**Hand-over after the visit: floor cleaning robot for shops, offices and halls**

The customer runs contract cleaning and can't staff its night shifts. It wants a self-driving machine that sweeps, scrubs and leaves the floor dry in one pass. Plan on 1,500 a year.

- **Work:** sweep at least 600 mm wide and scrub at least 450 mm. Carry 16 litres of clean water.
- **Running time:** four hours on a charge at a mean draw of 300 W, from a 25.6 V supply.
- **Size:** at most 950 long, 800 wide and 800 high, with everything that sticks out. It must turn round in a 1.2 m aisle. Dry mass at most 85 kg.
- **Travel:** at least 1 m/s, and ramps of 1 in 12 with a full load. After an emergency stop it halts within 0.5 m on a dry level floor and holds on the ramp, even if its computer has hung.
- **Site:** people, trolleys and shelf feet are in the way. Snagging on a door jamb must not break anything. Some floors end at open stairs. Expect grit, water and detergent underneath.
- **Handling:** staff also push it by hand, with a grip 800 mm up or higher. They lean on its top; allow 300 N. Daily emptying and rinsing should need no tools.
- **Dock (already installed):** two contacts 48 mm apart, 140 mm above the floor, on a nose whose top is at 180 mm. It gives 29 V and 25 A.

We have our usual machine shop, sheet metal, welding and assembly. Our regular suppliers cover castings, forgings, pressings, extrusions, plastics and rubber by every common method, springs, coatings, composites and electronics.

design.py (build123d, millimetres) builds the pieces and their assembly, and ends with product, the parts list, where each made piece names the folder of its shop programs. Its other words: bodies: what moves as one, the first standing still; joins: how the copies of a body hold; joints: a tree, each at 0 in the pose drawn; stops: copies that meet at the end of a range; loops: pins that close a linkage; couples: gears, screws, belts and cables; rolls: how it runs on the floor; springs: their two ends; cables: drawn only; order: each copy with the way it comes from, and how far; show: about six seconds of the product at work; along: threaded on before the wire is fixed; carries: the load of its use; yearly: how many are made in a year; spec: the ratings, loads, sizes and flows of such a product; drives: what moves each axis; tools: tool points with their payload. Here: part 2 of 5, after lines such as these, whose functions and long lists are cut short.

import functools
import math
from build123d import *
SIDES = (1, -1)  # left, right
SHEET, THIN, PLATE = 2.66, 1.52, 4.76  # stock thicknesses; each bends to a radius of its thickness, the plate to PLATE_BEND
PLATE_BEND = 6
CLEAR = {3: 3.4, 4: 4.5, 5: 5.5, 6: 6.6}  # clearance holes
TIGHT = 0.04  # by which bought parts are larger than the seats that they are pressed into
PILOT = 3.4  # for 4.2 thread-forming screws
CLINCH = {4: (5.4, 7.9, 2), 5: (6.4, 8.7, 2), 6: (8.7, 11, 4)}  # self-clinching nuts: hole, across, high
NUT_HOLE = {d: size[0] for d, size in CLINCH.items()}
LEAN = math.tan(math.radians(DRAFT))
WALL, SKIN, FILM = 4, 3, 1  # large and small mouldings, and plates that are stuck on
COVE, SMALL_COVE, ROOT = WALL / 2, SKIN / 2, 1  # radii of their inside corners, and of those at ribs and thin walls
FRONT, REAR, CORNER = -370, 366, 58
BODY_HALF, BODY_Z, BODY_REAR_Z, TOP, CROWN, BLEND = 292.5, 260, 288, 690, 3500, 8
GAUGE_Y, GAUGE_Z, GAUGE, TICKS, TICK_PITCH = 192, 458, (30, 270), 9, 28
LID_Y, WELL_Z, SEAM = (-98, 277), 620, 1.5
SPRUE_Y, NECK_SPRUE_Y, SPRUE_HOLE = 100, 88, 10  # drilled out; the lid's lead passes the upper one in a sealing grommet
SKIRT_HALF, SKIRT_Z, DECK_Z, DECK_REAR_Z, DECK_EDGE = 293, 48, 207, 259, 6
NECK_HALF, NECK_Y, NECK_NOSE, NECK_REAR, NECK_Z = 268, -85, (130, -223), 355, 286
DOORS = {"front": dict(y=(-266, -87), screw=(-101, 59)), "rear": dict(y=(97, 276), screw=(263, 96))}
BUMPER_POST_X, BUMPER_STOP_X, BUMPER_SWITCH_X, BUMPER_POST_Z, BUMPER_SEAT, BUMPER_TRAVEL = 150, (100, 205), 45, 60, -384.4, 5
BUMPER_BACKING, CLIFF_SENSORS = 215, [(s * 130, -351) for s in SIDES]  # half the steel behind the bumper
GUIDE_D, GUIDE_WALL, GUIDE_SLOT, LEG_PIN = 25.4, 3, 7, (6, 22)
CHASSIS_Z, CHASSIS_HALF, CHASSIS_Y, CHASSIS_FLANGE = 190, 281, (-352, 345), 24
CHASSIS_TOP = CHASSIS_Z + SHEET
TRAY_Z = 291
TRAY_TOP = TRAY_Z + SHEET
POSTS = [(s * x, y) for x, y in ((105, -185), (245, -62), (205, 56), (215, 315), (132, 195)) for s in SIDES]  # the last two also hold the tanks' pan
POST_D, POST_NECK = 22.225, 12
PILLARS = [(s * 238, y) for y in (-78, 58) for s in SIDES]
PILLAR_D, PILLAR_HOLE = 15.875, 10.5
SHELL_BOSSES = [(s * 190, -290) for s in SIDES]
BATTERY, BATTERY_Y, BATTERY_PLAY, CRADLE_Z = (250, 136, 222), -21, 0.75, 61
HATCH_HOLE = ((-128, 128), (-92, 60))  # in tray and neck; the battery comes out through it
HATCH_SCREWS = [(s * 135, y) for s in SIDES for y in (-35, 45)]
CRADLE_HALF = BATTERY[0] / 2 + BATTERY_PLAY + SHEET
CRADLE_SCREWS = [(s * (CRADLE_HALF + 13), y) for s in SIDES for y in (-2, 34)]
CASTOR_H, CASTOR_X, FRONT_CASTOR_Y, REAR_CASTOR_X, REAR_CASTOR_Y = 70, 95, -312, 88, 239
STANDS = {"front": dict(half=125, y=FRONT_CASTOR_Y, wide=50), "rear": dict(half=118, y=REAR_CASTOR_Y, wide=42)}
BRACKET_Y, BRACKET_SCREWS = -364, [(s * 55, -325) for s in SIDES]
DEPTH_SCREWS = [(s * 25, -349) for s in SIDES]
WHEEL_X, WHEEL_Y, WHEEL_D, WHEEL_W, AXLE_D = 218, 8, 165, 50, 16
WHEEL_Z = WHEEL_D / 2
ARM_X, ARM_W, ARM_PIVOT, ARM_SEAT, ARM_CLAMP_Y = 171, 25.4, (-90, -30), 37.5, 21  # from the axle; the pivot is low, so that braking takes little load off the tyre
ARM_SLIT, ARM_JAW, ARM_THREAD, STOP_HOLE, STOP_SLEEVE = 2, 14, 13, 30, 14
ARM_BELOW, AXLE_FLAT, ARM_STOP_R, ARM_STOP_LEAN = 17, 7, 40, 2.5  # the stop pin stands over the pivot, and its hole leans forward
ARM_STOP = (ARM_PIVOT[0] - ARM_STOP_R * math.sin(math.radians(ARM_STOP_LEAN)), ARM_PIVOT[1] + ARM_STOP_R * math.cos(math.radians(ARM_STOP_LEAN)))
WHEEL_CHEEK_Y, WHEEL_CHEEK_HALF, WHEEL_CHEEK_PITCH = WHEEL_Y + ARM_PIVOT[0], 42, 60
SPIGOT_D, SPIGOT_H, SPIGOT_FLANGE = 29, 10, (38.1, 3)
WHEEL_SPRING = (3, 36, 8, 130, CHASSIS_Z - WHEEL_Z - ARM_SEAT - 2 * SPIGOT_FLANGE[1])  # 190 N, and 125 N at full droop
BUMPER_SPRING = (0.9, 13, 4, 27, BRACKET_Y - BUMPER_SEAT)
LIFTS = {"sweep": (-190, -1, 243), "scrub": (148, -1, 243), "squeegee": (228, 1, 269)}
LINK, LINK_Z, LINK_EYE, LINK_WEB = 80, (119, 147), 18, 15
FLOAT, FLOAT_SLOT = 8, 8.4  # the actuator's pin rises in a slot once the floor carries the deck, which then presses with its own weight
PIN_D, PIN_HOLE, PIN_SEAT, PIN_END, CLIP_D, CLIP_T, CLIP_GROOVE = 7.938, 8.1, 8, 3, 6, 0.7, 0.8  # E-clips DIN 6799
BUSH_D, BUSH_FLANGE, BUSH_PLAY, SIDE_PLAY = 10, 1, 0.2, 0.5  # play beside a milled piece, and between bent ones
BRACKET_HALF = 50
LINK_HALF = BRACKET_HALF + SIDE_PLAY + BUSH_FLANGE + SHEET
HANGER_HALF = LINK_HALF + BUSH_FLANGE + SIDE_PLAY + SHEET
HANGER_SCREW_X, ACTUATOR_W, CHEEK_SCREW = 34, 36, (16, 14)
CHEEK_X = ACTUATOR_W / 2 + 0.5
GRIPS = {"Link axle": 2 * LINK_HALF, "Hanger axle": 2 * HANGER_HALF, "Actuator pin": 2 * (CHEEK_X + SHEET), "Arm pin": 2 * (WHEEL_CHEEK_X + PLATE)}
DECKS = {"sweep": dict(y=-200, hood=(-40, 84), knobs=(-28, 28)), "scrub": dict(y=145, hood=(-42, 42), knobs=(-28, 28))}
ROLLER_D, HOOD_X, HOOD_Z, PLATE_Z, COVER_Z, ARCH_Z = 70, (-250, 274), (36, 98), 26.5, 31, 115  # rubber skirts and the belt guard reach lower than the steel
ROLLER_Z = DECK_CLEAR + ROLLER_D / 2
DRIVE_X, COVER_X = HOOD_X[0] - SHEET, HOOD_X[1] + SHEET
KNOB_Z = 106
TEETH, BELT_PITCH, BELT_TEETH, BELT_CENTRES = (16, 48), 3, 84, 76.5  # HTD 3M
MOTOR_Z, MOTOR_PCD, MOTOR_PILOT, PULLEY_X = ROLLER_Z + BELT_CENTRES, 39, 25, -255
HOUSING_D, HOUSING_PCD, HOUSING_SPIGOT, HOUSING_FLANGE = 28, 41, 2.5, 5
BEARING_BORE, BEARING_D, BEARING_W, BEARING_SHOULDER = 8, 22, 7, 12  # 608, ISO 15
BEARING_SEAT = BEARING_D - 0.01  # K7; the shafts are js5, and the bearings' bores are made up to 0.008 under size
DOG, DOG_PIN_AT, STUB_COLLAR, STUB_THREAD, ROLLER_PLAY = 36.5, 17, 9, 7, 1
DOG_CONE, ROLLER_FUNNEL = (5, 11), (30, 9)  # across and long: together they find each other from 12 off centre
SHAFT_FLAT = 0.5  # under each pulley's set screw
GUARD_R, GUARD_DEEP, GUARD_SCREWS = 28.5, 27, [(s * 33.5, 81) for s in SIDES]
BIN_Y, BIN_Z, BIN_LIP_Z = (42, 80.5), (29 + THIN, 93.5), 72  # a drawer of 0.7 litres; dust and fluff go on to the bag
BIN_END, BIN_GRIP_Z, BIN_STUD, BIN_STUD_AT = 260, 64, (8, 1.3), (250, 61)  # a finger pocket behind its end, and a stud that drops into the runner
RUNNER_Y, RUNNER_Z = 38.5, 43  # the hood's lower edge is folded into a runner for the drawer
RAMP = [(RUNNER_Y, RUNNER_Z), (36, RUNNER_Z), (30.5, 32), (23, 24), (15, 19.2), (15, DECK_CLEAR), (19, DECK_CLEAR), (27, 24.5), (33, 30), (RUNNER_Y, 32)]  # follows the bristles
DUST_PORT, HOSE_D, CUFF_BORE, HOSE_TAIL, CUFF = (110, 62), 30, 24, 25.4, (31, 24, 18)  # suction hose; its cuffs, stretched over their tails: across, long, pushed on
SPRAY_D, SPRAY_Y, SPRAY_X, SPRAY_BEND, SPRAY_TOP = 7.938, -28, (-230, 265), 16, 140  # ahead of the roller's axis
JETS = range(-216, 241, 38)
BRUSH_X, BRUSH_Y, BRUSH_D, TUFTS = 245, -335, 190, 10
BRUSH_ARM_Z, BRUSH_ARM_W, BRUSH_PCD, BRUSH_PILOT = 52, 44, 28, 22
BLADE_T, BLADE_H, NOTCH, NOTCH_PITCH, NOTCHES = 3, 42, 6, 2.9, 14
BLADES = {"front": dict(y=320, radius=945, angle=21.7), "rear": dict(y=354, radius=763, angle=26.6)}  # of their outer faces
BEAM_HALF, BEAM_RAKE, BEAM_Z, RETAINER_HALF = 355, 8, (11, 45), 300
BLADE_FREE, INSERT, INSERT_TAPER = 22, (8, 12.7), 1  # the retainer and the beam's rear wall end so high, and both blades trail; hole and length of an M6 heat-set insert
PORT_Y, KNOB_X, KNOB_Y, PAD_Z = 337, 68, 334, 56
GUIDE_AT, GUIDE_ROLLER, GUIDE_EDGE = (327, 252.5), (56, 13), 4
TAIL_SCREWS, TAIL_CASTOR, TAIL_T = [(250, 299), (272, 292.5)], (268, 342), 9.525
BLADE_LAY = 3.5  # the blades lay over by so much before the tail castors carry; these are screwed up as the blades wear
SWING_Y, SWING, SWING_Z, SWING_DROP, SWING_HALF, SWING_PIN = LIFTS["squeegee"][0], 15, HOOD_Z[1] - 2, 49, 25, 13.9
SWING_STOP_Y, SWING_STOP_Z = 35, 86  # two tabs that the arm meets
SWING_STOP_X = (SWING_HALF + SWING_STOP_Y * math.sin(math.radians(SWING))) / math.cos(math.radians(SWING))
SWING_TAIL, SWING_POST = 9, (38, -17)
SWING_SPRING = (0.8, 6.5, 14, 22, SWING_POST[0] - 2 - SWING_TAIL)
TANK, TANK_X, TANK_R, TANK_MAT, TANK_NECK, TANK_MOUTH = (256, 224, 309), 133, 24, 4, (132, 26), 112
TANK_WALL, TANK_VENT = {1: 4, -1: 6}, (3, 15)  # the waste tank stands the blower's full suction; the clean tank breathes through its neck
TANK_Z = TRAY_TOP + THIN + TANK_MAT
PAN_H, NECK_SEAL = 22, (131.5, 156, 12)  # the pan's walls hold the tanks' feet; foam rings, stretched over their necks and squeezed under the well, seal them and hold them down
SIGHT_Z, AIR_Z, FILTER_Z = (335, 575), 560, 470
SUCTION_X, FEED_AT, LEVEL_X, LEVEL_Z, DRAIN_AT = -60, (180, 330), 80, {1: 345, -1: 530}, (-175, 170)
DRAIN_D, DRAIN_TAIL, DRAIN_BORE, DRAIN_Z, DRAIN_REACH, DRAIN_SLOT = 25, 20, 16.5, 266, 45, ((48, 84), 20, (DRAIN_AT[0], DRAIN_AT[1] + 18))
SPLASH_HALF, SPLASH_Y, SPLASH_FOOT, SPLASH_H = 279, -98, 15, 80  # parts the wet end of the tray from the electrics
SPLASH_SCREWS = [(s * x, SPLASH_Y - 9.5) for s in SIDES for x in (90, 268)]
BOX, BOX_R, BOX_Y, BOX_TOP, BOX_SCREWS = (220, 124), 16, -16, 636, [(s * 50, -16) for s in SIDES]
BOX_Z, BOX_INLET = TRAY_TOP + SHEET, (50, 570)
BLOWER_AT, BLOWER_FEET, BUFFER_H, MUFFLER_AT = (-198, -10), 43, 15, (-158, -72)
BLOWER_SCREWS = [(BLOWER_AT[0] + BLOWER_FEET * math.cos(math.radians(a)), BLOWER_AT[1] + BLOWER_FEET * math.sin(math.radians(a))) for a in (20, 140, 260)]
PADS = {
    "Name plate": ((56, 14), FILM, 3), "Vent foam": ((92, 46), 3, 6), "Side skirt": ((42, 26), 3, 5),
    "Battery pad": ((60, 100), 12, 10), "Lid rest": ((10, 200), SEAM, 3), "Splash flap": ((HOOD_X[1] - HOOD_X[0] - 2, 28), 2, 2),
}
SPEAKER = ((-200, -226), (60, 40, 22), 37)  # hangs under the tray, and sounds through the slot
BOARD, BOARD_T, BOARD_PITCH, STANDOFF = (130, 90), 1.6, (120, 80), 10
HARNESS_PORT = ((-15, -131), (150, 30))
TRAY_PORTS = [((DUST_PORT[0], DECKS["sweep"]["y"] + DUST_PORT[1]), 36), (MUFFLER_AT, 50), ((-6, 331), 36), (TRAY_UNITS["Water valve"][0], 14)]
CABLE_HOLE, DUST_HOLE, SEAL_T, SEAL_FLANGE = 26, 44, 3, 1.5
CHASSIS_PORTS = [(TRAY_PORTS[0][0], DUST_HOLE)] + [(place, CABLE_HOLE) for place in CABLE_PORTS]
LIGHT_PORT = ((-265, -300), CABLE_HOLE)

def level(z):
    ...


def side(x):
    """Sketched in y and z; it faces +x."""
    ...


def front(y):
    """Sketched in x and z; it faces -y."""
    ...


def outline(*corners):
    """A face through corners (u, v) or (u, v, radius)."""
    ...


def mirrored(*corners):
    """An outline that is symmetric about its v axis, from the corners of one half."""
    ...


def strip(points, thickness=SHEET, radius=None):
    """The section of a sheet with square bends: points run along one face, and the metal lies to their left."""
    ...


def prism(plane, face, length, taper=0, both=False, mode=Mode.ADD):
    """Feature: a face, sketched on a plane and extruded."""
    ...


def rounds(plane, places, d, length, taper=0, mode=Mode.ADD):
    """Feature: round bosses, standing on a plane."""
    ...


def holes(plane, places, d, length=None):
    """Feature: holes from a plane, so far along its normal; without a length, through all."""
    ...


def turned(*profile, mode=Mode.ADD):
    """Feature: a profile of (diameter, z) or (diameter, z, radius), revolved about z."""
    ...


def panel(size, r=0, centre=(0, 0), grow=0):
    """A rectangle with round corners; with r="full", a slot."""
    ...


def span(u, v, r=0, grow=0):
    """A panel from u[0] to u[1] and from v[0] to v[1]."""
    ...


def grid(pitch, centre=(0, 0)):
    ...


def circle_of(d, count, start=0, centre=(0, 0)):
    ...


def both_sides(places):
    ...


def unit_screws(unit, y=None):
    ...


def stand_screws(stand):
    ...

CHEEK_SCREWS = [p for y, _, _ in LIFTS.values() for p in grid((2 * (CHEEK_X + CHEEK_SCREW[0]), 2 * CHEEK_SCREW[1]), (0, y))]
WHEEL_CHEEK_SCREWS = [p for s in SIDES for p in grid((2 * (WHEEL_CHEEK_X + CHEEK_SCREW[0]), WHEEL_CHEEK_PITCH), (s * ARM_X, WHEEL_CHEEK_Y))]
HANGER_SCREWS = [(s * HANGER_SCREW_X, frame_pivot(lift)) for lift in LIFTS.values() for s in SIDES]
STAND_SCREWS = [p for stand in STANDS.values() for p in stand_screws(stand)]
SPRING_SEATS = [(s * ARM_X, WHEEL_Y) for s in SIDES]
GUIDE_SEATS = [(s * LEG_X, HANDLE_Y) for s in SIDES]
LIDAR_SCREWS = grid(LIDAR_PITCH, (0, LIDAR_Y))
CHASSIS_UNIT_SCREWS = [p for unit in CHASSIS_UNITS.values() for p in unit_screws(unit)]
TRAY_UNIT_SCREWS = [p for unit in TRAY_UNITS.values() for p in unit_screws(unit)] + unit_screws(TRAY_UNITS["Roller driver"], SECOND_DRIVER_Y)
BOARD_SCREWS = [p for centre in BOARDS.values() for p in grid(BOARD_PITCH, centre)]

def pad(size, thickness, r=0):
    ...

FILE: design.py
# ---------------------------------------------------------------- frame
def make_chassis():
    y0, y1, low, flat = *CHASSIS_Y, CHASSIS_Z - CHASSIS_FLANGE, CHASSIS_HALF - 2 * SHEET
    legs = [p for (y, z) in (d["screw"] for d in DOORS.values()) for p in ((y - 16, low), (y - 9, z - 9, 6), (y + 9, z - 9, 6), (y + 16, low))]
    with BuildPart() as chassis:
        # side flanges, with a leg for each door's screw
        prism(front(0), strip([(-CHASSIS_HALF, 40), (-CHASSIS_HALF, CHASSIS_TOP), (CHASSIS_HALF, CHASSIS_TOP), (CHASSIS_HALF, 40)][::-1]), 400, both=True)
        prism(side(0), outline((y0 + 60, 200), (y0 + 60, low, 5), *legs, (y1 - 45, low, 5), (y1 - 45, 200)), 400, both=True, mode=Mode.INTERSECT)
        # front flange and corners
        prism(side(0), strip([(y0 + 20, CHASSIS_TOP), (y0, CHASSIS_TOP), (y0, low)]), flat - 60, both=True)
        prism(level(CHASSIS_Z), mirrored((flat - 60, y0 + 2 * SHEET), (flat - 70, y0 + 12), (flat - 25, y0 + 12, 20), (flat - 8, y0 + 60), (flat, y0 + 60), (flat, y1 - 45), (flat - 8, y1 - 45), (flat - 30, y1, 20)), SHEET)
        # battery, actuators, hoses and cables
        top = level(CHASSIS_Z)
        prism(top, panel((2 * CRADLE_HALF + 6, BATTERY[1] + 2 * BATTERY_PLAY), 2, (0, BATTERY_Y)), SHEET, mode=Mode.SUBTRACT)
        for y, _, _ in LIFTS.values():
            prism(top, span((-CHEEK_X - 2, CHEEK_X + 2), (y - 17, y + 57), 5), SHEET, mode=Mode.SUBTRACT)
        prism(top, span((-22, 22), (PORT_Y - 17, y1 + 20), 12), SHEET, mode=Mode.SUBTRACT)
        for place, d in CHASSIS_PORTS:
            holes(top, [place], d, SHEET)
        # clearance holes, then those for clinch nuts
        holes(top, POSTS, CLEAR[6], SHEET)
        holes(top, SHELL_BOSSES, CLEAR[5], SHEET)
        holes(top, LIDAR_SCREWS, CLEAR[4], SHEET)
        holes(top, STAND_SCREWS, NUT_HOLE[6], SHEET)
        holes(top, CHEEK_SCREWS + WHEEL_CHEEK_SCREWS + HANGER_SCREWS + CRADLE_SCREWS + SPRING_SEATS, NUT_HOLE[5], SHEET)
        holes(top, CHASSIS_UNIT_SCREWS, NUT_HOLE[4], SHEET)
        holes(side(0), [d["screw"] for d in DOORS.values()], NUT_HOLE[5])
    return chassis.part


def tray_outline(grow=0):
    return span((-BODY_HALF, BODY_HALF), (FRONT, REAR), CORNER, grow - WALL - 2.5)


def make_tray():
    top = level(0)
    with BuildPart() as tray:
        prism(top, tray_outline(), SHEET)
        for place, d in TRAY_PORTS + [LIGHT_PORT]:
            holes(top, [place], d)
        prism(top, panel(HARNESS_PORT[1], "full", HARNESS_PORT[0]), SHEET, mode=Mode.SUBTRACT)
        prism(top, panel(*DRAIN_SLOT), SHEET, mode=Mode.SUBTRACT)
        holes(top, POSTS + PILLARS + GUIDE_SEATS, CLEAR[6])
        holes(top, BOARD_SCREWS, 4.2)
        prism(top, span(*HATCH_HOLE, 4), SHEET, mode=Mode.SUBTRACT)
        holes(top, TRAY_UNIT_SCREWS + unit_screws(SPEAKER) + HATCH_SCREWS + SPLASH_SCREWS, NUT_HOLE[4])
        holes(top, BLOWER_SCREWS, CLEAR[4])
    return tray.part


def make_splash_wall():
    """Bedded in sealant; z = 0 lies on the tray."""
    with BuildPart() as wall:
        prism(side(0), strip([(SPLASH_Y - SPLASH_FOOT, 0), (SPLASH_Y, 0), (SPLASH_Y, SPLASH_H)], THIN), SPLASH_HALF, both=True)
        prism(front(SPLASH_Y), mirrored((SPLASH_HALF, -1), (SPLASH_HALF, SPLASH_H, 10)), 20, both=True, mode=Mode.INTERSECT)
        holes(level(0), SPLASH_SCREWS, CLEAR[4])
    return wall.part


def make_tank_pan():
    """z = 0 lies on the tray; leaks leave it by the drain's slot."""
    x, y, relief = TANK_X + TANK[0] / 2 + THIN, TANK[1] / 2 + THIN, 3 * THIN
    with BuildPart() as pan:
        prism(front(GAUGE_Y), strip([(-x, PAN_H), (-x, 0), (x, 0), (x, PAN_H)], THIN), y - relief, both=True)
        prism(side(0), strip([(GAUGE_Y - y, PAN_H), (GAUGE_Y - y, 0), (GAUGE_Y + y, 0), (GAUGE_Y + y, PAN_H)], THIN), x - relief, both=True)
        prism(level(0), panel(*DRAIN_SLOT), THIN, mode=Mode.SUBTRACT)
        holes(level(0), POSTS[-2:], CLEAR[6])
    return pan.part


def make_battery_hatch():
    """Carries the dust box, and holds the battery down; its front corners clear the muffler."""
    (_, half), (y0, y1), lap = *HATCH_HOLE, 3
    x, y = HATCH_SCREWS[0]
    with BuildPart() as hatch:
        prism(level(0), mirrored((half + lap, y0 - lap, 5), (half + lap, y - 24, 5), (x + 8, y - 12, 5), (x + 8, y1 + lap, 5)), SHEET)
        holes(level(0), HATCH_SCREWS, CLEAR[4])
        holes(level(0), BOX_SCREWS, NUT_HOLE[4])
        holes(level(0), [(0, BOX_Y)], SPRUE_HOLE)  # clears the scar of the box's sprue
    return hatch.part


POST_H, POST_SHOULDER, POST_THREAD = TRAY_Z - CHASSIS_TOP, NECK_Z - WALL - CHASSIS_TOP, 16
PILLAR_H = WELL_Z - WALL - TRAY_TOP


def tapped_ends(length, d=6, depth=POST_THREAD):
    """Feature: a blind tapped hole in each end."""
    holes(level(0), [(0, 0)], d, depth)
    holes(level(length - depth), [(0, 0)], d, depth)
    holes(level(0), [(0, 0)], d - 1, depth + 3)
    holes(level(length - depth - 3), [(0, 0)], d - 1, depth + 3)


def make_post():
    with BuildPart() as post:
        turned((0, 0), (POST_D - 1, 0), (POST_D, 0.5), (POST_D, POST_SHOULDER), (POST_NECK, POST_SHOULDER), (POST_NECK, POST_H - 0.8), (POST_NECK - 1.6, POST_H), (0, POST_H))
        tapped_ends(POST_H)
    return post.part


def make_pillar():
    with BuildPart() as pillar:
        rounds(level(0), [(0, 0)], PILLAR_D, PILLAR_H)
        tapped_ends(PILLAR_H)
    return pillar.part


def make_spigot():
    """Seats and centres one end of a wheel spring."""
    rim, high = SPIGOT_FLANGE
    with BuildPart() as spigot:
        turned((CLEAR[5], 0), (rim, 0), (rim, high), (SPIGOT_D, high), (SPIGOT_D, SPIGOT_H - 1.5), (SPIGOT_D - 3, SPIGOT_H), (CLEAR[5], SPIGOT_H))
    return spigot.part


def hat(half, floor, flange_z, flange):
    """The section of a bracket that hangs by two flanges: along its outer face, from left to right."""
    return [(-half - flange, flange_z), (-half, flange_z), (-half, floor), (half, floor), (half, flange_z), (half + flange, flange_z)]


def make_battery_cradle():
    with BuildPart() as cradle:
        prism(front(BATTERY_Y), strip(hat(CRADLE_HALF, CRADLE_Z, CHASSIS_TOP, 22)), BATTERY[1] / 2, both=True)
        for s in SIDES:  # the flanges leave room for the wheel cheeks' screws
            prism(side(s * (CRADLE_HALF + 15)), span((-100, -14), (CHASSIS_Z - 14, 210)), 20, both=True, mode=Mode.SUBTRACT)
        holes(level(0), CRADLE_SCREWS, CLEAR[5])
        holes(level(0), [(s * 60, BATTERY_Y) for s in SIDES], 20)  # drains
    return cradle.part


def castor_stand(stand, stems, screws=()):
    with BuildPart() as part:
        prism(front(stand["y"]), strip(hat(stand["half"], CASTOR_H, CHASSIS_Z - PLATE, 33), PLATE, PLATE_BEND), stand["wide"] / 2, both=True)
        holes(level(0), stand_screws(stand), CLEAR[6])
        holes(level(0), [(x, stand["y"]) for x in stems], 10)
        if screws:
            holes(level(0), screws, 5)
    return part.part


def make_front_stand():
    return castor_stand(STANDS["front"], (CASTOR_X, -CASTOR_X), BRACKET_SCREWS)


def make_rear_stand():
    return castor_stand(STANDS["rear"], (REAR_CASTOR_X, -REAR_CASTOR_X))


BRACKET_Z = CASTOR_H + PLATE + SHEET


def make_bumper_bracket():
    half, back = BUMPER_BACKING, BRACKET_SCREWS[0][1] + 10
    with BuildPart() as bracket:
        prism(side(0), strip([(back, BRACKET_Z), (BRACKET_Y, BRACKET_Z), (BRACKET_Y, SKIRT_Z + 1)]), half, both=True)
        prism(level(0), mirrored((half, BRACKET_Y - 5), (half, BRACKET_Y + 25, 5), (80, BRACKET_Y + 25, 5), (70, back, 5)), 100, mode=Mode.INTERSECT)
        holes(level(0), BRACKET_SCREWS, CLEAR[5])
        holes(level(0), DEPTH_SCREWS, CLEAR[4])
        holes(level(0), CLIFF_SENSORS, 8)
        holes(front(0), [(s * BUMPER_POST_X, BUMPER_POST_Z) for s in SIDES], 9.8)
        holes(front(0), [(s * BUMPER_SWITCH_X, BUMPER_POST_Z) for s in SIDES], 8)
    return bracket.part


def cheek(half, shape, openings, pitch=2 * CHEEK_SCREW[1], thickness=SHEET, radius=None):
    """An angle whose foot is screwed to the chassis at z = 0; its inner face is x = 0."""
    with BuildPart() as part:
        prism(front(0), strip([(0, 200), (0, 0), (CHEEK_SCREW[0] + 9, 0)], thickness, radius), half, both=True)
        prism(side(0), mirrored((half, -1), (half, 14), *shape), 50, both=True, mode=Mode.INTERSECT)
        for opening in openings:
            prism(side(0), opening, thickness, mode=Mode.SUBTRACT)
        holes(level(0), [(CHEEK_SCREW[0], s * pitch / 2) for s in SIDES], CLEAR[5])
    return part.part


def lift_cheek(lift):
    """With the slot that the actuator's pin floats in."""
    z = LIFTS[lift][2] - CHASSIS_TOP
    return cheek(24, [(11, z + FLOAT + 10, 8)], [panel((FLOAT_SLOT, FLOAT + PIN_D), "full", (0, z + FLOAT / 2))])


def make_deck_cheek():
    return lift_cheek("sweep")


def make_squeegee_cheek():
    return lift_cheek("squeegee")


def make_wheel_cheek():
    z = CHASSIS_Z - WHEEL_Z - ARM_PIVOT[1]
    pins = [Pos(0, z - over) * Face(Wire.make_circle(PIN_HOLE / 2)) for over in (0, ARM_STOP_R)]
    return cheek(WHEEL_CHEEK_HALF, [(12, z + 12, 10)], pins, WHEEL_CHEEK_PITCH, PLATE, PLATE_BEND)


def arm_outline():
    (y, z), nose = ARM_PIVOT, ARM_PIVOT[0] - 23
    return outline((y - 11, z - 12, 9), (y + 12, z - 12, 12), (-20, -ARM_BELOW, 12), (32, -ARM_BELOW, 8), (32, ARM_JAW, 4), (17, ARM_JAW, 7), (17, ARM_SEAT, 2), (nose, ARM_SEAT, 20), (nose, 0, 20))


def make_wheel_arm():
    """About the axle."""
    with BuildPart() as arm:
        prism(side(0), arm_outline(), ARM_W / 2, both=True)
        holes(side(0), [(0, 0)], AXLE_D)
        holes(side(0), [ARM_PIVOT], BUSH_D)
        holes(side(0), [ARM_STOP], STOP_HOLE)
        prism(side(0), span((0, 40), (-ARM_SLIT / 2, ARM_SLIT / 2)), ARM_W, both=True, mode=Mode.SUBTRACT)
        holes(level(-20), [(0, ARM_CLAMP_Y)], CLEAR[6], 20)
        holes(level(0), [(0, ARM_CLAMP_Y)], 6, 40)
        holes(level(0), [(0, 0)], 6, -ARM_BELOW)  # for the set screw on the axle's flat
        holes(level(ARM_SEAT), [(0, 0)], 5, -ARM_THREAD)
        holes(level(ARM_SEAT), [(0, 0)], 4.2, -ARM_THREAD - 3)
    return arm.part


def pin_length(name):
    return GRIPS[name] + 2 * (SIDE_PLAY + PIN_END)


def clip_pin(name):
    """Bright bar with an E-clip groove at each end."""
    end, groove = pin_length(name) / 2, GRIPS[name] / 2 + SIDE_PLAY
    half = [(PIN_D, groove), (CLIP_D, groove), (CLIP_D, groove + CLIP_GROOVE), (PIN_D, groove + CLIP_GROOVE), (PIN_D, end - 0.5), (PIN_D - 1, end), (0, end)]
    with BuildPart() as pin:
        turned(*half, *[(d, -z) for d, z in half[::-1]])
    return pin.part


def make_link_axle():
    return clip_pin("Link axle")


def make_hanger_axle():
    return clip_pin("Hanger axle")


def make_actuator_pin():
    return clip_pin("Actuator pin")


def make_arm_pin():
    return clip_pin("Arm pin")


def channel(half, web_z, tip_z):
    """The section of a channel, by its outer sizes."""
    points = [(-half, tip_z), (-half, web_z), (half, web_z), (half, tip_z)]
    return strip(points if tip_z > web_z else points[::-1])


def make_link_hanger():
    with BuildPart() as hanger:
        prism(front(0), channel(HANGER_HALF, CHASSIS_Z, LINK_Z[0] - 10), 12, both=True)
        prism(side(0), mirrored((12, CHASSIS_Z + 1), (12, LINK_Z[0] - 10, 8)), 100, both=True, mode=Mode.INTERSECT)
        holes(side(0), [(0, z) for z in LINK_Z], PIN_SEAT)
        holes(level(0), [(s * HANGER_SCREW_X, 0) for s in SIDES], CLEAR[5])
    return hanger.part


def make_lift_link():
    """About the middle between its two pivots."""
    r, web = LINK_EYE / 2, LINK / 2 - 20
    with BuildPart() as link:
        prism(front(0), channel(LINK_HALF, LINK_WEB, -r), LINK, both=True)
        prism(side(0), mirrored((web, LINK_WEB + 1), (web, r - 0.5), (LINK / 2 + r, r - 0.5, 8), (LINK / 2 + r, -r, 8)), 100, both=True, mode=Mode.INTERSECT)
        holes(side(0), [(s * LINK / 2, 0) for s in SIDES], BUSH_D)
    return link.part


def lift_bracket(half, hole=PIN_HOLE):
    """Feature: the channel that the links and the actuator are pinned to."""
    prism(front(0), channel(BRACKET_HALF, HOOD_Z[1], LINK_Z[1] + 9), half, both=True)
    prism(side(0), mirrored((half, HOOD_Z[1] - 1), (half, LINK_Z[0] - 8), (10, LINK_Z[0] + 4, 6), (10, LINK_Z[1] + 9, 7)), 100, both=True, mode=Mode.INTERSECT)
    holes(side(0), [(0, z) for z in LINK_Z], hole)


def make_deck_bracket():
    with BuildPart() as bracket:
        lift_bracket(16)
    return bracket.part


def make_squeegee_carrier():
    floor, top, half, bend = level(HOOD_Z[1]), HOOD_Z[1] + SHEET, 24, SWING_STOP_Y - 2 * SHEET
    with BuildPart() as carrier:
        lift_bracket(half, PIN_SEAT)
        prism(floor, mirrored((BRACKET_HALF - 7, 0), (BRACKET_HALF - 7, half + 3), (BRACKET_HALF, half + 3), (BRACKET_HALF, bend)), SHEET)
        for x in (SWING_STOP_X, -BRACKET_HALF):  # the swing's stops
            prism(side(x), strip([(SWING_STOP_Y, SWING_STOP_Z), (SWING_STOP_Y, top), (bend - 1, top)]), BRACKET_HALF - SWING_STOP_X)
        holes(floor, [(0, 0)], CLEAR[6])
        holes(floor, both_sides([SWING_POST]), 4)
    return carrier.part


# ---------------------------------------------------------------- decks
def hood(section):
    """Feature: a hood from one end plate to the other."""
    prism(side(HOOD_X[0]), strip(section, THIN), HOOD_X[1] - HOOD_X[0])


def make_sweep_hood():
    y0, y1 = DECKS["sweep"]["hood"]
    with BuildPart() as part:
        hood([(RUNNER_Y, RUNNER_Z), (RUNNER_Y, BIN_Z[0] - THIN), (y1, BIN_Z[0] - THIN), (y1, HOOD_Z[1]), (y0, HOOD_Z[1]), (y0, HOOD_Z[0])])
        holes(level(HOOD_Z[1] - 5), [DUST_PORT], 22, 10)
        holes(level(BIN_Z[0]), [BIN_STUD_AT], BIN_STUD[0] + 0.6, -THIN)
    return part.part


def make_scrub_hood():
    y0, y1 = DECKS["scrub"]["hood"]
    with BuildPart() as part:
        hood([(y1, HOOD_Z[0]), (y1, HOOD_Z[1]), (y0, HOOD_Z[1]), (y0, HOOD_Z[0])])
        holes(level(HOOD_Z[1] - 5), [(x, SPRAY_Y) for x in JETS], 4, 10)
    return part.part


DUST_STUB = (HOSE_TAIL, 1.5, 28)


def make_dust_stub():
    d, wall, length = DUST_STUB
    with BuildPart() as stub:
        turned((d - 2 * wall, 0), (d, 0), (d, length), (d - 2 * wall, length))
    return stub.part


SPRAY_Z, SPRAY_WALL, JET_D = HOOD_Z[1] + SPRAY_D / 2, 1, 1


def make_spray_bar():
    with BuildPart() as bar:
        with BuildLine(Plane.XZ):
            FilletPolyline((SPRAY_X[0], SPRAY_Z), (SPRAY_X[1], SPRAY_Z), (SPRAY_X[1], SPRAY_TOP), radius=SPRAY_BEND)
        with BuildSketch(side(SPRAY_X[0])):
            with Locations((0, SPRAY_Z)):
                Circle(SPRAY_D / 2)
                Circle(SPRAY_D / 2 - SPRAY_WALL, mode=Mode.SUBTRACT)
        sweep()
        holes(level(HOOD_Z[1] - 1), [(x, 0) for x in JETS], JET_D, SPRAY_D / 2)
    return bar.part


MOTOR_SCREWS, HOUSING_SCREWS = circle_of(MOTOR_PCD, 4, 45, (0, MOTOR_Z)), circle_of(HOUSING_PCD, 3, 90, (0, ROLLER_Z))


def drive_plate(deck):
    (y0, y1), face, top = deck["hood"], side(DRIVE_X), HOOD_Z[1] + 4
    with BuildPart() as plate:
        prism(face, outline((y0, PLATE_Z, 6), (y1 + 4, PLATE_Z, 2), (y1 + 4, top, 3), (31, top, 4), (31, MOTOR_Z + 31, 28), (-31, MOTOR_Z + 31, 28), (-31, top, 4), (y0, top, 3)), SHEET)
        holes(face, [(0, ROLLER_Z)], HOUSING_D + 0.2)
        holes(face, HOUSING_SCREWS + GUARD_SCREWS, NUT_HOLE[4])
        for place, d in [((0, MOTOR_Z), MOTOR_PILOT + 0.2)] + [(p, CLEAR[4]) for p in MOTOR_SCREWS]:  # slots to tighten the belt
            prism(face, panel((d, d + 2), "full", place), SHEET, mode=Mode.SUBTRACT)
    return plate.part


def make_sweep_drive_plate():
    return drive_plate(DECKS["sweep"])


def make_scrub_drive_plate():
    return drive_plate(DECKS["scrub"])


def end_plate(deck):
    """An arch through which the roller comes out."""
    y0, y1 = deck["hood"]
    with BuildPart() as plate:
        prism(side(HOOD_X[1]), outline((y0 - 4, HOOD_Z[0] - 4, 2), (y0 + 3, HOOD_Z[0] - 4), (y0 + 3, HOOD_Z[1] - 2.5, 2), (y1 - 2, HOOD_Z[1] - 2.5, 1), (y1 - 2, COVER_Z), (y1 + 5, COVER_Z, 2), (y1 + 5, ARCH_Z, 8), (y0 - 4, ARCH_Z, 8)), SHEET)
        holes(side(0), [(y, KNOB_Z) for y in deck["knobs"]], NUT_HOLE[5])
    return plate.part


def make_sweep_end_plate():
    return end_plate(DECKS["sweep"])


def make_scrub_end_plate():
    return end_plate(DECKS["scrub"])


def idler_cover(deck, lower_edge):
    with BuildPart() as cover:
        prism(side(COVER_X), outline(*lower_edge, (lower_edge[-1][0], ARCH_Z, 8), (lower_edge[0][0], ARCH_Z, 8)), SHEET)
        holes(side(0), [(y, KNOB_Z) for y in deck["knobs"]] + [(0, ROLLER_Z)], CLEAR[5])
    return cover.part


def make_sweep_cover():
    return idler_cover(DECKS["sweep"], [(-54, 56), (-48, COVER_Z, 6), (25, COVER_Z, 2), (29, 46, 2), (39.5, 46, 2)])


def make_scrub_cover():
    return idler_cover(DECKS["scrub"], [(-43, 42, 4), (-22, COVER_Z, 6), (41, COVER_Z, 4)])


def make_side_skirt():
    return pad(*PADS["Side skirt"])


def make_splash_flap():
    return pad(*PADS["Splash flap"])


RAMP_X, BIN_DRAFT = (HOOD_X[0] + 10, HOOD_X[1] - 2), 0.8


def make_tray_lip():
    """A rubber ramp on the runner: the bristles carry litter up it and throw it into the drawer."""
    with BuildPart() as lip:
        prism(side(RAMP_X[0]), outline(*RAMP), RAMP_X[1] - RAMP_X[0])
    return lip.part


def bin_body(inset=0):
    with BuildPart() as body:
        size = span((HOOD_X[0] + 1.4, COVER_X + SHEET), BIN_Y, 5, -inset)
        prism(level(BIN_Z[0] + inset), size, BIN_Z[1] - BIN_Z[0] - inset + bool(inset), taper=-BIN_DRAFT)
    return body.part


def bin_room():
    """A partition parts the litter from the finger pocket."""
    with BuildPart() as room:
        add(bin_body(2))
        prism(level(BIN_Z[0] + 1), panel((2.6, 60), centre=(BIN_END, sum(BIN_Y) / 2)), BIN_Z[1] - BIN_Z[0] + 1, taper=0.55, mode=Mode.SUBTRACT)
        fillet([e for e in room.edges() if e.center().Z < BIN_Z[0] + 3 or e.center().Z < BIN_Z[1] and abs(e.center().X - BIN_END) < 2], ROOT)
    return room.part

def bin_mouth():
    """What is open toward the roller, and over the finger pocket's end wall."""
    with BuildPart() as mouth:
        prism(side(0), outline((20, BIN_LIP_Z), (BIN_Y[0] + 6, BIN_LIP_Z), (BIN_Y[0] + 12, 130), (20, 130)), 400, both=True)
        prism(level(BIN_GRIP_Z), span((BIN_END + 5, 400), (20, BIN_Y[1] - 7)), 130 - BIN_GRIP_Z, taper=-4)
    return mouth.part


def make_debris_tray():
    with BuildPart() as tray:
        add(bin_body())
        add(bin_room(), mode=Mode.SUBTRACT)
        add(bin_mouth(), mode=Mode.SUBTRACT)
        rounds(level(BIN_Z[0]), [BIN_STUD_AT], BIN_STUD[0], -BIN_STUD[1], taper=10)
    return tray.part


def guard_outline(grow=0):
    return panel((2 * GUARD_R, BELT_CENTRES + 2 * GUARD_R), "full", (0, ROLLER_Z + BELT_CENTRES / 2), grow)


def make_belt_guard():
    """z = 0 lies on the drive plate."""
    with BuildPart() as guard:
        prism(level(0), guard_outline(), GUARD_DEEP, taper=1)
        fillet(guard.faces().sort_by(Axis.Z)[-1].edges(), 3)
        prism(level(0), panel((2 * GUARD_SCREWS[0][0] + 12, 14), "full", (0, GUARD_SCREWS[0][1])), 2.5)
        prism(level(0), guard_outline(-2), GUARD_DEEP - 2, taper=1, mode=Mode.SUBTRACT)
        fillet(guard.edges(Select.LAST).group_by(Axis.Z)[-1], ROOT)
        holes(level(0), GUARD_SCREWS, CLEAR[4])
    return guard.part


HOUSING_L, HOUSING_RIM, HOUSING_LIP = 2 * BEARING_W + 3, 50.8, 18


def make_bearing_housing():
    """z = 0 is the spigot's end."""
    flange = HOUSING_SPIGOT + HOUSING_FLANGE
    with BuildPart() as housing:
        turned((BEARING_D + 0.8, 0), (HOUSING_D - 0.8, 0), (HOUSING_D, 0.4), (HOUSING_D, HOUSING_SPIGOT), (HOUSING_RIM - 0.8, HOUSING_SPIGOT), (HOUSING_RIM - 0.8, flange), (HOUSING_D, flange), (HOUSING_D, HOUSING_L),
               (HOUSING_LIP, HOUSING_L), (HOUSING_LIP, 2 * BEARING_W), (BEARING_SEAT, 2 * BEARING_W), (BEARING_SEAT, 0.4))
        holes(level(0), circle_of(HOUSING_PCD, 3), CLEAR[4])
    return housing.part


SHAFT_L, SHAFT_GROOVE, FLAT_FROM = 36, 2 * BEARING_W, 17


def make_drive_shaft():
    """z = 0 is the shoulder; the dog lies under it."""
    d, big, g = BEARING_BORE, BEARING_SHOULDER, SHAFT_GROOVE
    with BuildPart() as shaft:
        turned((0, -DOG), (DOG_CONE[0], -DOG), (big, DOG_CONE[1] - DOG), (big, 0), (d, 0), (d, g), (CLIP_D, g), (CLIP_D, g + CLIP_GROOVE), (d, g + CLIP_GROOVE), (d, SHAFT_L - 0.5), (d - 1, SHAFT_L), (0, SHAFT_L))
        holes(front(0), [(0, DOG_PIN_AT - DOG)], 4)
        prism(level(FLAT_FROM), span((-d, d), (d / 2 - SHAFT_FLAT, d)), SHAFT_L, mode=Mode.SUBTRACT)
    return shaft.part


STUB_L = STUB_COLLAR + BEARING_W + 0.5


def make_idler_stub():
    with BuildPart() as stub:
        turned((0, 0), (BEARING_SHOULDER, 0), (BEARING_SHOULDER, STUB_COLLAR), (BEARING_BORE, STUB_COLLAR), (BEARING_BORE, STUB_L - 0.5), (BEARING_BORE - 1, STUB_L), (0, STUB_L))
        holes(level(0), [(0, 0)], 5, STUB_THREAD)
        holes(level(0), [(0, 0)], 4.2, STUB_THREAD + 2)
    return stub.part


def make_brush_arm():
    """About the brush's axis."""
    back, r = DECKS["sweep"]["y"] + DECKS["sweep"]["hood"][0] - BRUSH_Y, BRUSH_ARM_W / 2
    with BuildPart() as arm:
        prism(side(0), strip([(0, BRUSH_ARM_Z), (back, BRUSH_ARM_Z), (back, HOOD_Z[1] - 8)]), r, both=True)
        rounds(level(BRUSH_ARM_Z), [(0, 0)], BRUSH_ARM_W, SHEET)
        holes(level(0), [(0, 0)], BRUSH_PILOT + 0.2)
        holes(level(0), circle_of(BRUSH_PCD, 4, 45), 3.2)
    return arm.part


# ---------------------------------------------------------------- squeegee
def crescent(inset, half):
    """The room between the blades' outer faces, so far inside them."""
    arcs = []
    for blade, way, end in ((BLADES["front"], 1, half), (BLADES["rear"], -1, half - BEAM_RAKE)):
        r, centre = blade["radius"] + way * inset, blade["y"] - blade["radius"]
        arcs.append([(x, centre + math.sqrt(r * r - x * x)) for x in (-end, 0, end)])
    with BuildSketch() as sketch:
        with BuildLine():
            for points in arcs:
                ThreePointArc(*points)
            Line(arcs[0][0], arcs[1][0])
            Line(arcs[0][2], arcs[1][2])
        make_face()
    return sketch.sketch


def crescent_body(half, *rows, lean=0):
    """A drafted solid through rows of (z, inset); its ends lean in further."""
    with BuildPart() as body:
        for z, inset in rows:
            with BuildSketch(level(z)):
                add(crescent(inset, half - inset - lean * (z - BLADE_FREE)))
        loft(ruled=True)
    return body.part


def coved(body):
    """The room inside a squeegee moulding, rounded under its roof."""
    with BuildPart() as room:
        add(body)
        fillet(room.faces().sort_by(Axis.Z)[-1].edges(), SMALL_COVE)
    return room.part


def beam_room():
    return coved(crescent_body(BEAM_HALF - 3.5, (BEAM_Z[0] - 2, -0.4), (BLADE_H, 0)))


KNOBS, GUIDE_SCREWS = both_sides([(KNOB_X, KNOB_Y)]), both_sides([GUIDE_AT])


def beam_port():
    with BuildPart() as port:
        rounds(level(BLADE_H - 1), [(0, PORT_Y)], 21.4, 41, taper=0.6)
    return port.part


def beam_pins():
    """They core the guide rollers' bosses from below."""
    with BuildPart() as pins:
        rounds(level(BEAM_Z[0] - 1), GUIDE_SCREWS, 10, BEAM_Z[1] - BEAM_Z[0] - INSERT[1], taper=1)
    return pins.part


def insert_pins(places, z):
    """They form the inserts' tapered holes from above."""
    with BuildPart() as pins:
        rounds(level(z), places, INSERT[0], -INSERT[1] - 1.3, taper=INSERT_TAPER)
    return pins.part


def beam_relief():
    """The room behind the wiping blade, into which it lays over."""
    blade_, half = BLADES["rear"], BEAM_HALF - 16
    with BuildPart() as relief:
        prism(front(SWING_Y), mirrored((half + 3, 0), (half, BLADE_FREE)), -250)
        rounds(level(0), [(0, blade_["y"] - blade_["radius"])], 2 * (blade_["radius"] - 2), BLADE_FREE, mode=Mode.SUBTRACT)
    return relief.part


def make_squeegee_beam():
    top = level(BEAM_Z[1] - 1)
    with BuildPart() as beam:
        add(crescent_body(BEAM_HALF - 3.5, (BEAM_Z[0], -3.4), (BEAM_Z[1], -2.8)))
        rounds(level(BEAM_Z[0]), GUIDE_SCREWS, 2 * INSERT[0] + 0.4, BEAM_Z[1] - BEAM_Z[0], taper=0.7)
        add(beam_room(), mode=Mode.SUBTRACT)
        add(beam_relief(), mode=Mode.SUBTRACT)
        rounds(top, [(0, PORT_Y)], HOSE_TAIL + 0.7, 36, taper=0.7)  # hose port
        add(beam_port(), mode=Mode.SUBTRACT)
        rounds(top, KNOBS, 14, PAD_Z - BEAM_Z[1] + 1, taper=1)
        fillet(beam.edges(Select.NEW), SMALL_COVE)
        rounds(level(BLADE_H), KNOBS, CLEAR[6], PAD_Z - BLADE_H, taper=-0.7, mode=Mode.SUBTRACT)
        holes(level(0), both_sides(TAIL_SCREWS), CLEAR[4])
        add(beam_pins(), mode=Mode.SUBTRACT)
        add(insert_pins(GUIDE_SCREWS, BEAM_Z[1]), mode=Mode.SUBTRACT)
    return beam.part


def retainer_room():
    return coved(crescent_body(RETAINER_HALF, (BLADE_FREE - 2, 4.8), (BLADE_H - 2.5, 5.1), lean=LEAN))


def make_blade_retainer():
    """Wedges both blades against the beam's walls."""
    with BuildPart() as retainer:
        add(crescent_body(RETAINER_HALF, (BLADE_FREE, 2.3), (BLADE_H, 2.6), lean=LEAN))
        add(retainer_room(), mode=Mode.SUBTRACT)
        rounds(level(BLADE_H - 14), KNOBS, 2 * INSERT[0], 12, taper=-1)
        rounds(level(BLADE_H - 12), both_sides(TAIL_SCREWS), 8.5, 10, taper=-1)
        holes(level(0), [(0, PORT_Y)], 21)
        add(insert_pins(KNOBS, BLADE_H), mode=Mode.SUBTRACT)
        rounds(level(BLADE_H), both_sides(TAIL_SCREWS), PILOT - 0.1, -13, taper=-0.6, mode=Mode.SUBTRACT)
    return retainer.part


def blade_inside(which):
    return BLADES[which]["radius"] - BLADE_T * (which == "rear")


def blade(which, notches=0):
    """About the centre of its arc."""
    size, inner = BLADES[which], blade_inside(which)
    with BuildPart() as part:
        with BuildSketch(Plane.XZ.rotated((0, 0, 90 - size["angle"]))):
            add(span((inner, inner + BLADE_T), (0, BLADE_H)))
        revolve(axis=Axis.Z, revolution_arc=2 * size["angle"])
        if notches:
            with PolarLocations(inner, notches, 90 - NOTCH_PITCH * (notches - 1) / 2, NOTCH_PITCH * notches):
                Box(4 * BLADE_T, NOTCH, 2 * NOTCH, mode=Mode.SUBTRACT)
    return part.part


def make_front_blade():
    return blade("front", NOTCHES)


def make_rear_blade():
    return blade("rear")


def make_squeegee_arm():
    """About the swing pivot."""
    knob, tip = KNOB_Y - SWING_Y, SWING_POST[1] - 7
    with BuildPart() as arm:
        prism(side(0), strip([(knob + 14, PAD_Z + PLATE), (SWING_DROP, PAD_Z + PLATE), (SWING_DROP, SWING_Z), (tip, SWING_Z)], PLATE, PLATE_BEND), 100, both=True)
        prism(level(0), mirrored((SWING_TAIL, tip, 3), (SWING_TAIL, -12), (SWING_HALF, -4, 8), (SWING_HALF, SWING_DROP + 16), (KNOB_X + 14, knob - 12, 8), (KNOB_X + 14, knob + 14, 6), (18, knob + 14, 3), (18, knob - 15, 15)), 200, mode=Mode.INTERSECT)
        holes(level(0), [(0, 0)], SWING_PIN + 0.1)
        for s in SIDES:  # open rearward: a squeegee that snags pulls out from under its knobs
            prism(level(PAD_Z), span((s * KNOB_X, s * KNOB_X), (knob, knob + 20), "full", CLEAR[6] / 2), PLATE, mode=Mode.SUBTRACT)
        holes(level(0), both_sides([(SWING_TAIL - 5, SWING_POST[1])]), 3)
    return arm.part


PIVOT_D, PIVOT_FLANGE, PIVOT_SHANK = 28.575, 4, HOOD_Z[1] - SWING_Z + PLATE + 0.15


def make_swing_pivot():
    """z = 0 bears on the carrier."""
    end = PIVOT_SHANK + PIVOT_FLANGE
    with BuildPart() as pivot:
        turned((6, 0), (SWING_PIN - 1, 0), (SWING_PIN, 0.5), (SWING_PIN, PIVOT_SHANK), (PIVOT_D, PIVOT_SHANK), (PIVOT_D, end), (6, end))
    return pivot.part


GUIDE_BORE, GUIDE_HEAD = 8.2, (14, 5.4)


def make_guide_roller():
    d, h = GUIDE_ROLLER
    with BuildPart() as roller:
        turned((GUIDE_BORE, 0), (d, 0, GUIDE_EDGE), (d, h, GUIDE_EDGE), (GUIDE_HEAD[0], h), (GUIDE_HEAD[0], h - GUIDE_HEAD[1]), (GUIDE_BORE, h - GUIDE_HEAD[1]))
    return roller.part


def make_castor_arm():
    """About the castor's stem."""
    screws = [(x - TAIL_CASTOR[0], y - TAIL_CASTOR[1]) for x, y in TAIL_SCREWS]
    (x0, y0), (x1, y1) = screws
    with BuildPart() as arm:
        prism(level(0), outline((x0 - 11, y0 - 5, 7), (x1 + 8, y1 - 11, 7), (10, 10, 8), (-9, 10, 8)), TAIL_T)
        holes(level(0), screws, CLEAR[4])
        holes(level(0), [(0, 0)], 6)
    return arm.part


# ---------------------------------------------------------------- tanks and dust box
def tank_body(inset=0):
    """About the middle of its floor."""
    d, h = TANK_NECK
    with BuildPart() as body:
        with Locations((0, 0, TANK[2] / 2)):
            Box(*(size - 2 * inset for size in TANK))
        fillet(body.edges(), TANK_R - inset)
        turned((0, TANK[2] - 10), (d + 20, TANK[2] - 10), (d + 20, TANK[2] - inset), (d - 2 * inset, TANK[2] - inset, 4 + inset), (d - 2 * inset, TANK[2] + h - inset, 7 - inset), (0, TANK[2] + h - inset))
    return body.part


def tank_ports(s):
    """Drilled holes of the clean (1) or the waste (-1) tank: a point on the outer face, the way in, and the diameter."""
    x, y = TANK[0] / 2, TANK[1] / 2
    ports = [((s * x, 0, z - TANK_Z), (-s, 0, 0), 10 + 2 * SEAL_T) for z in SIGHT_Z] + [((s * (LEVEL_X - TANK_X), -y, LEVEL_Z[s] - TANK_Z), (0, 1, 0), 16 + 2 * SEAL_T)]
    if s > 0:
        return ports + [((FEED_AT[0] - TANK_X, -y, FEED_AT[1] - TANK_Z), (0, 1, 0), 16 + 2 * SEAL_T)]
    return ports + [((BLOWER_AT[0] + TANK_X, -y, AIR_Z - TANK_Z), (0, 1, 0), HOSE_D + 2 * SEAL_T), ((SUCTION_X + TANK_X, y, AIR_Z - TANK_Z), (0, -1, 0), HOSE_D + 2 * SEAL_T), ((DRAIN_AT[0] + TANK_X, DRAIN_AT[1] - GAUGE_Y, 0), (0, 0, 1), DRAIN_D)]


def tank(s):
    with BuildPart() as part:
        add(tank_body())
        add(tank_body(TANK_WALL[s]), mode=Mode.SUBTRACT)
        holes(level(TANK[2]), [(0, 0)], TANK_MOUTH, 50)
        for place, way, d in tank_ports(s):
            holes(Plane(place, z_dir=way).offset(-1), [(0, 0)], d, TANK_WALL[s] + 3)
        if s > 0:
            holes(front(0), [(0, TANK[2] + TANK_VENT[1])], TANK_VENT[0], TANK_NECK[0])
    return part.part


def make_clean_tank():
    return tank(1)


def make_waste_tank():
    return tank(-1)


MAT, MAT_R = (2 * TANK_X + TANK[0] - 30, TANK[1] - 30), 15
MAT_HOLES = [(p, 16) for p in POSTS[-2:]]


def make_tank_mat():
    with BuildPart() as mat:
        prism(level(0), panel(MAT, MAT_R, (0, GAUGE_Y)), TANK_MAT)
        for place, d in MAT_HOLES:
            holes(level(0), [place], d)
        prism(level(0), panel(*DRAIN_SLOT), TANK_MAT, mode=Mode.SUBTRACT)
    return mat.part


def make_neck_seal():
    with BuildPart() as seal_:
        rounds(level(0), [(0, 0)], NECK_SEAL[1], NECK_SEAL[2])
        holes(level(0), [(0, 0)], NECK_SEAL[0])
    return seal_.part


GASKET_ROOM, GASKET_SQUEEZE = 4, 1.4  # a foam ring round each cover's plug is squeezed in the mouth, seals it, and holds the cover with 25 to 45 N
CAP_D, CAP_PLUG, CAP_WALL, CAP_GASKET = TANK_NECK[0] + 6, (TANK_MOUTH - 2 * GASKET_ROOM, 14), 3, 4
GASKET_D = (CAP_PLUG[0], TANK_MOUTH + 2 * GASKET_SQUEEZE)


def make_cap_gasket():
    with BuildPart() as gasket:
        rounds(level(0), [(0, 0)], GASKET_D[1], CAP_GASKET)
        holes(level(0), [(0, 0)], GASKET_D[0])
    return gasket.part


def cap_room():
    with BuildPart() as room:
        rounds(level(CAP_WALL), [(0, 0)], CAP_PLUG[0] - 2 * CAP_WALL, -CAP_PLUG[1], taper=2)
        fillet(room.edges().group_by(Axis.Z)[0], SMALL_COVE)
    return room.part


def make_tank_cap():
    """z = 0 lies on the rim."""
    with BuildPart() as cap:
        rounds(level(0), [(0, 0)], CAP_D, CAP_WALL)
        rounds(level(0), [(0, 0)], CAP_PLUG[0], -CAP_PLUG[1], taper=2)
        fillet(cap.faces().filter_by(Plane.XY).sort_by(Axis.Z)[1].inner_wires()[0].edges(), SMALL_COVE)
        fillet(cap.edges().group_by(Axis.Z)[0], SMALL_COVE + CAP_WALL)
        add(cap_room(), mode=Mode.SUBTRACT)
        prism(level(-12), panel((80, 2.4), "full"), 20, taper=0.8)  # grip
        fillet(cap.edges(Select.NEW), ROOT)
    return cap.part


BOX_WALL, BOX_DRAFT, BOX_H = 3.5, 0.7, BOX_TOP - BOX_Z
COVER_LAP, COVER_PLUG, COVER_SEAL = 3, -BOX_WALL - GASKET_ROOM, GASKET_SQUEEZE - BOX_WALL  # from the box's rim


def box_body(inset=0):
    """About the middle of its floor."""
    with BuildPart() as body:
        prism(level(BOX_H + bool(inset)), panel(BOX, BOX_R, grow=-inset), inset - BOX_H - bool(inset), taper=BOX_DRAFT)
        fillet(body.edges().group_by(Axis.Z)[0], COVE + BOX_WALL - inset)
    return body.part


def box_wall(k, z):
    """The dust box's half size along x (0) or y (1) at height z."""
    return BOX[k] / 2 - (BOX_TOP - z) * math.tan(math.radians(BOX_DRAFT))


def make_dust_box():
    with BuildPart() as box:
        add(box_body())
        add(box_body(BOX_WALL), mode=Mode.SUBTRACT)
        holes(level(0), [(x, y - BOX_Y) for x, y in BOX_SCREWS], CLEAR[4])
        holes(front(0), [(BOX_INLET[0], BOX_INLET[1] - BOX_Z)], HOSE_D + 2 * SEAL_T, 100)
        holes(side(-150), [(BLOWER_AT[1] - BOX_Y, FILTER_Z - BOX_Z)], HOSE_D + 2 * SEAL_T, 100)
    return box.part


def cover_room():
    with BuildPart() as room:
        prism(level(CAP_WALL), panel(BOX, BOX_R, grow=COVER_PLUG - CAP_WALL), -12, taper=1.5)
        fillet(room.edges().group_by(Axis.Z)[0], SMALL_COVE)
    return room.part


def make_dust_cover():
    """z = 0 lies on the rim."""
    with BuildPart() as cover:
        prism(level(0), panel(BOX, BOX_R, grow=COVER_LAP), CAP_WALL)
        prism(level(0), panel(BOX, BOX_R, grow=COVER_PLUG), -12, taper=1.5)
        fillet(cover.faces().filter_by(Plane.XY).sort_by(Axis.Z)[1].inner_wires()[0].edges(), SMALL_COVE)
        fillet(cover.edges().group_by(Axis.Z)[0], SMALL_COVE + CAP_WALL)
        add(cover_room(), mode=Mode.SUBTRACT)
        prism(level(-10), panel((80, 2.4), "full"), 20, taper=0.8)  # grip
        fillet(cover.edges(Select.NEW), ROOT)
    return cover.part


def make_cover_gasket():
    with BuildPart() as gasket:
        prism(level(0), panel(BOX, BOX_R, grow=COVER_SEAL), CAP_GASKET)
        prism(level(0), panel(BOX, BOX_R, grow=COVER_PLUG), CAP_GASKET, mode=Mode.SUBTRACT)
    return gasket.part


def coil(spring):
    wire, outside, _, _, fitted = spring
    with BuildPart() as part:
        turned((outside - 2 * wire, 0), (outside, 0), (outside, fitted), (outside - 2 * wire, fitted))
    return part.part


def make_wheel_spring():
    return coil(WHEEL_SPRING)


def make_bumper_spring():
    return coil(BUMPER_SPRING)


def make_swing_spring():
    return coil(SWING_SPRING)


def bare_board():
    with BuildPart() as board:
        prism(level(0), panel(BOARD), BOARD_T)
        holes(level(0), grid(BOARD_PITCH), 3.2)
    return board.part


def make_control_board():
    return bare_board()


def make_power_board():
    return bare_board()


# ---------------------------------------------------------------- standard parts
BUTTON_HEADS = {3: (5.7, 1.65, 2), 4: (7.6, 2.2, 2.5), 5: (9.5, 2.75, 3), 6: (10.5, 3.3, 4)}  # ISO 7380: across, high, key
CAP_HEADS = {4: (7, 4, 3), 6: (10, 6, 5)}  # ISO 4762


def hexagon(plane, across, length, mode=Mode.ADD):
    with BuildSketch(plane) as sketch:
        RegularPolygon(across / 2, 6, major_radius=False)
    extrude(sketch.sketch, amount=length, mode=mode)


def screw(standard, d, length):
    across, high, key = (BUTTON_HEADS if standard == "ISO7380" else CAP_HEADS)[d]
    crown_ = [(across, high * 0.3), (across * 0.55, high)] if standard == "ISO7380" else [(across, high)]
    with BuildPart() as part:
        turned((0, -length), (d - 0.9, -length), (d, 0.45 - length), (d, 0), (across, 0), *crown_, (0, high))
        hexagon(level(high), key, -high * 0.55, Mode.SUBTRACT)
    return part.part


def plastics_screw(d, length, countersunk=False):
    head = [(d, -d / 2), (2 * d, 0), (0, 0)] if countersunk else [(d, 0), (1.9 * d, 0), (1.9 * d, 0.48 * d), (1.25 * d, 0.83 * d), (0, 0.83 * d)]
    with BuildPart() as part:
        turned((0, -length), (0.2 * d, -length), (d, 0.8 * d - length), *head)
        for size in ((d, d / 5), (d / 5, d)):
            prism(level(head[-1][1]), panel(size), -d / 3, mode=Mode.SUBTRACT)
    return part.part


def ring(bore, outside, length, start=0):
    with BuildPart() as part:
        turned((bore, start), (outside, start), (outside, start + length), (bore, start + length))
    return part.part


def lathed(*profile):
    with BuildPart() as part:
        turned(*profile)
    return part.part


def make_e_clip():
    with BuildPart() as clip:
        turned((CLIP_D, 0), (12, 0), (12, CLIP_T), (CLIP_D, CLIP_T))
        prism(level(0), outline((0, -2.65), (7, -2.65), (7, 2.65), (0, 2.65)), CLIP_T, mode=Mode.SUBTRACT)
    return clip.part


def bush(length):
    return lathed((8, -BUSH_FLANGE), (15, -BUSH_FLANGE), (15, 0), (BUSH_D + TIGHT, 0), (BUSH_D + TIGHT, length), (8, length))


def make_insert():
    with BuildPart() as insert:
        rounds(level(0), [(0, 0)], INSERT[0] + TIGHT, -INSERT[1], taper=INSERT_TAPER)
        holes(level(0), [(0, 0)], 6)
    return insert.part


def make_star_knob():
    with BuildPart() as knob:
        turned((0, -30), (6, -30), (6, 0), (12, 0), (12, 10), (32, 10), (32, 21, 3), (0, 21))
        holes(level(10), circle_of(38, 7), 11, 12)
    return knob.part


def make_shoulder_screw():
    with BuildPart() as part:
        turned((0, -11), (6, -11), (6, 0), (8, 0), (8, 8), (13, 8), (13, 13.5), (0, 13.5))
        hexagon(level(13.5), 4, -3.3, Mode.SUBTRACT)
    return part.part


def grommet(hole, bore, wall):
    """It is squeezed into its hole; its flange lies on z = 0."""
    return lathed((bore, -wall), (hole + 0.6, -wall), (hole + 0.6, 0), (hole + 5, 0), (hole + 5, SEAL_FLANGE), (bore, SEAL_FLANGE))


def seal(d):
    """For a fitting of that diameter."""
    return grommet(d + 2 * SEAL_T, round(0.965 * d, 1), WALL)


def make_edge_trim():
    with BuildPart() as trim:
        prism(level(0), panel(HARNESS_PORT[1], "full", grow=2.5), SEAL_FLANGE)
        prism(level(0), panel(HARNESS_PORT[1], "full", grow=0.3), -SHEET)
        prism(level(0), panel(HARNESS_PORT[1], "full", grow=-1.5), 5, both=True, mode=Mode.SUBTRACT)
    return trim.part


def make_lock_nut():
    """ISO 10511 M4."""
    with BuildPart() as nut:
        hexagon(level(0), 7, 3.2)
        turned((0, 3.2), (6.6, 3.2), (5.6, 5), (0, 5))
        holes(level(0), [(0, 0)], 4)
    return nut.part


def thin_nut(d, across, high):
    """ISO 4035."""
    with BuildPart() as nut:
        hexagon(level(0), across, high)
        holes(level(0), [(0, 0)], d)
    return nut.part


def clinch_nut(d):
    """Its shank reaches into the sheet, which lies under z = 0."""
    hole, across, high = CLINCH[d]
    return lathed((d, -0.9), (hole, -0.9), (hole, 0), (across, 0), (across, high), (d, high))


def make_spring_pin():
    d, length = LEG_PIN
    with BuildPart() as pin:
        turned((d - 2.4, 0), (d - 0.8, 0), (d + TIGHT, 1.2), (d + TIGHT, length - 1.2), (d - 0.8, length), (d - 2.4, length))
        prism(level(0), span((0, d), (-0.4, 0.4)), length, mode=Mode.SUBTRACT)
    return pin.part


def make_bumper_switch():
    with BuildPart() as switch:
        rounds(level(-14), [(0, 0)], 8, 14)
        hexagon(level(0), 11, 8)
    return switch.part


def make_panel_nut():
    with BuildPart() as nut:
        hexagon(level(0), 26, -4)
        holes(level(0), [(0, 0)], 22)
    return nut.part


# ---------------------------------------------------------------- bought units
CASTORS = {"large": dict(d=50, w=18, h=CASTOR_H, lift=0, trail=22, head=36, stem=(10, 15), axle=6), "small": dict(d=25, w=13, h=35, lift=BLADE_LAY, trail=12, head=22, stem=(6, 16), axle=4)}


def castor_head(c):
    (d, length), king = c["stem"], c["head"] / 3
    return lathed((0, length), (d - 1, length), (d, length - 0.5), (d, 0), (c["head"], 0, 1.5), (c["head"], -4), (king, -4), (king, -6.4), (king + 5, -6.4), (king + 5, -8.4), (0, -8.4))
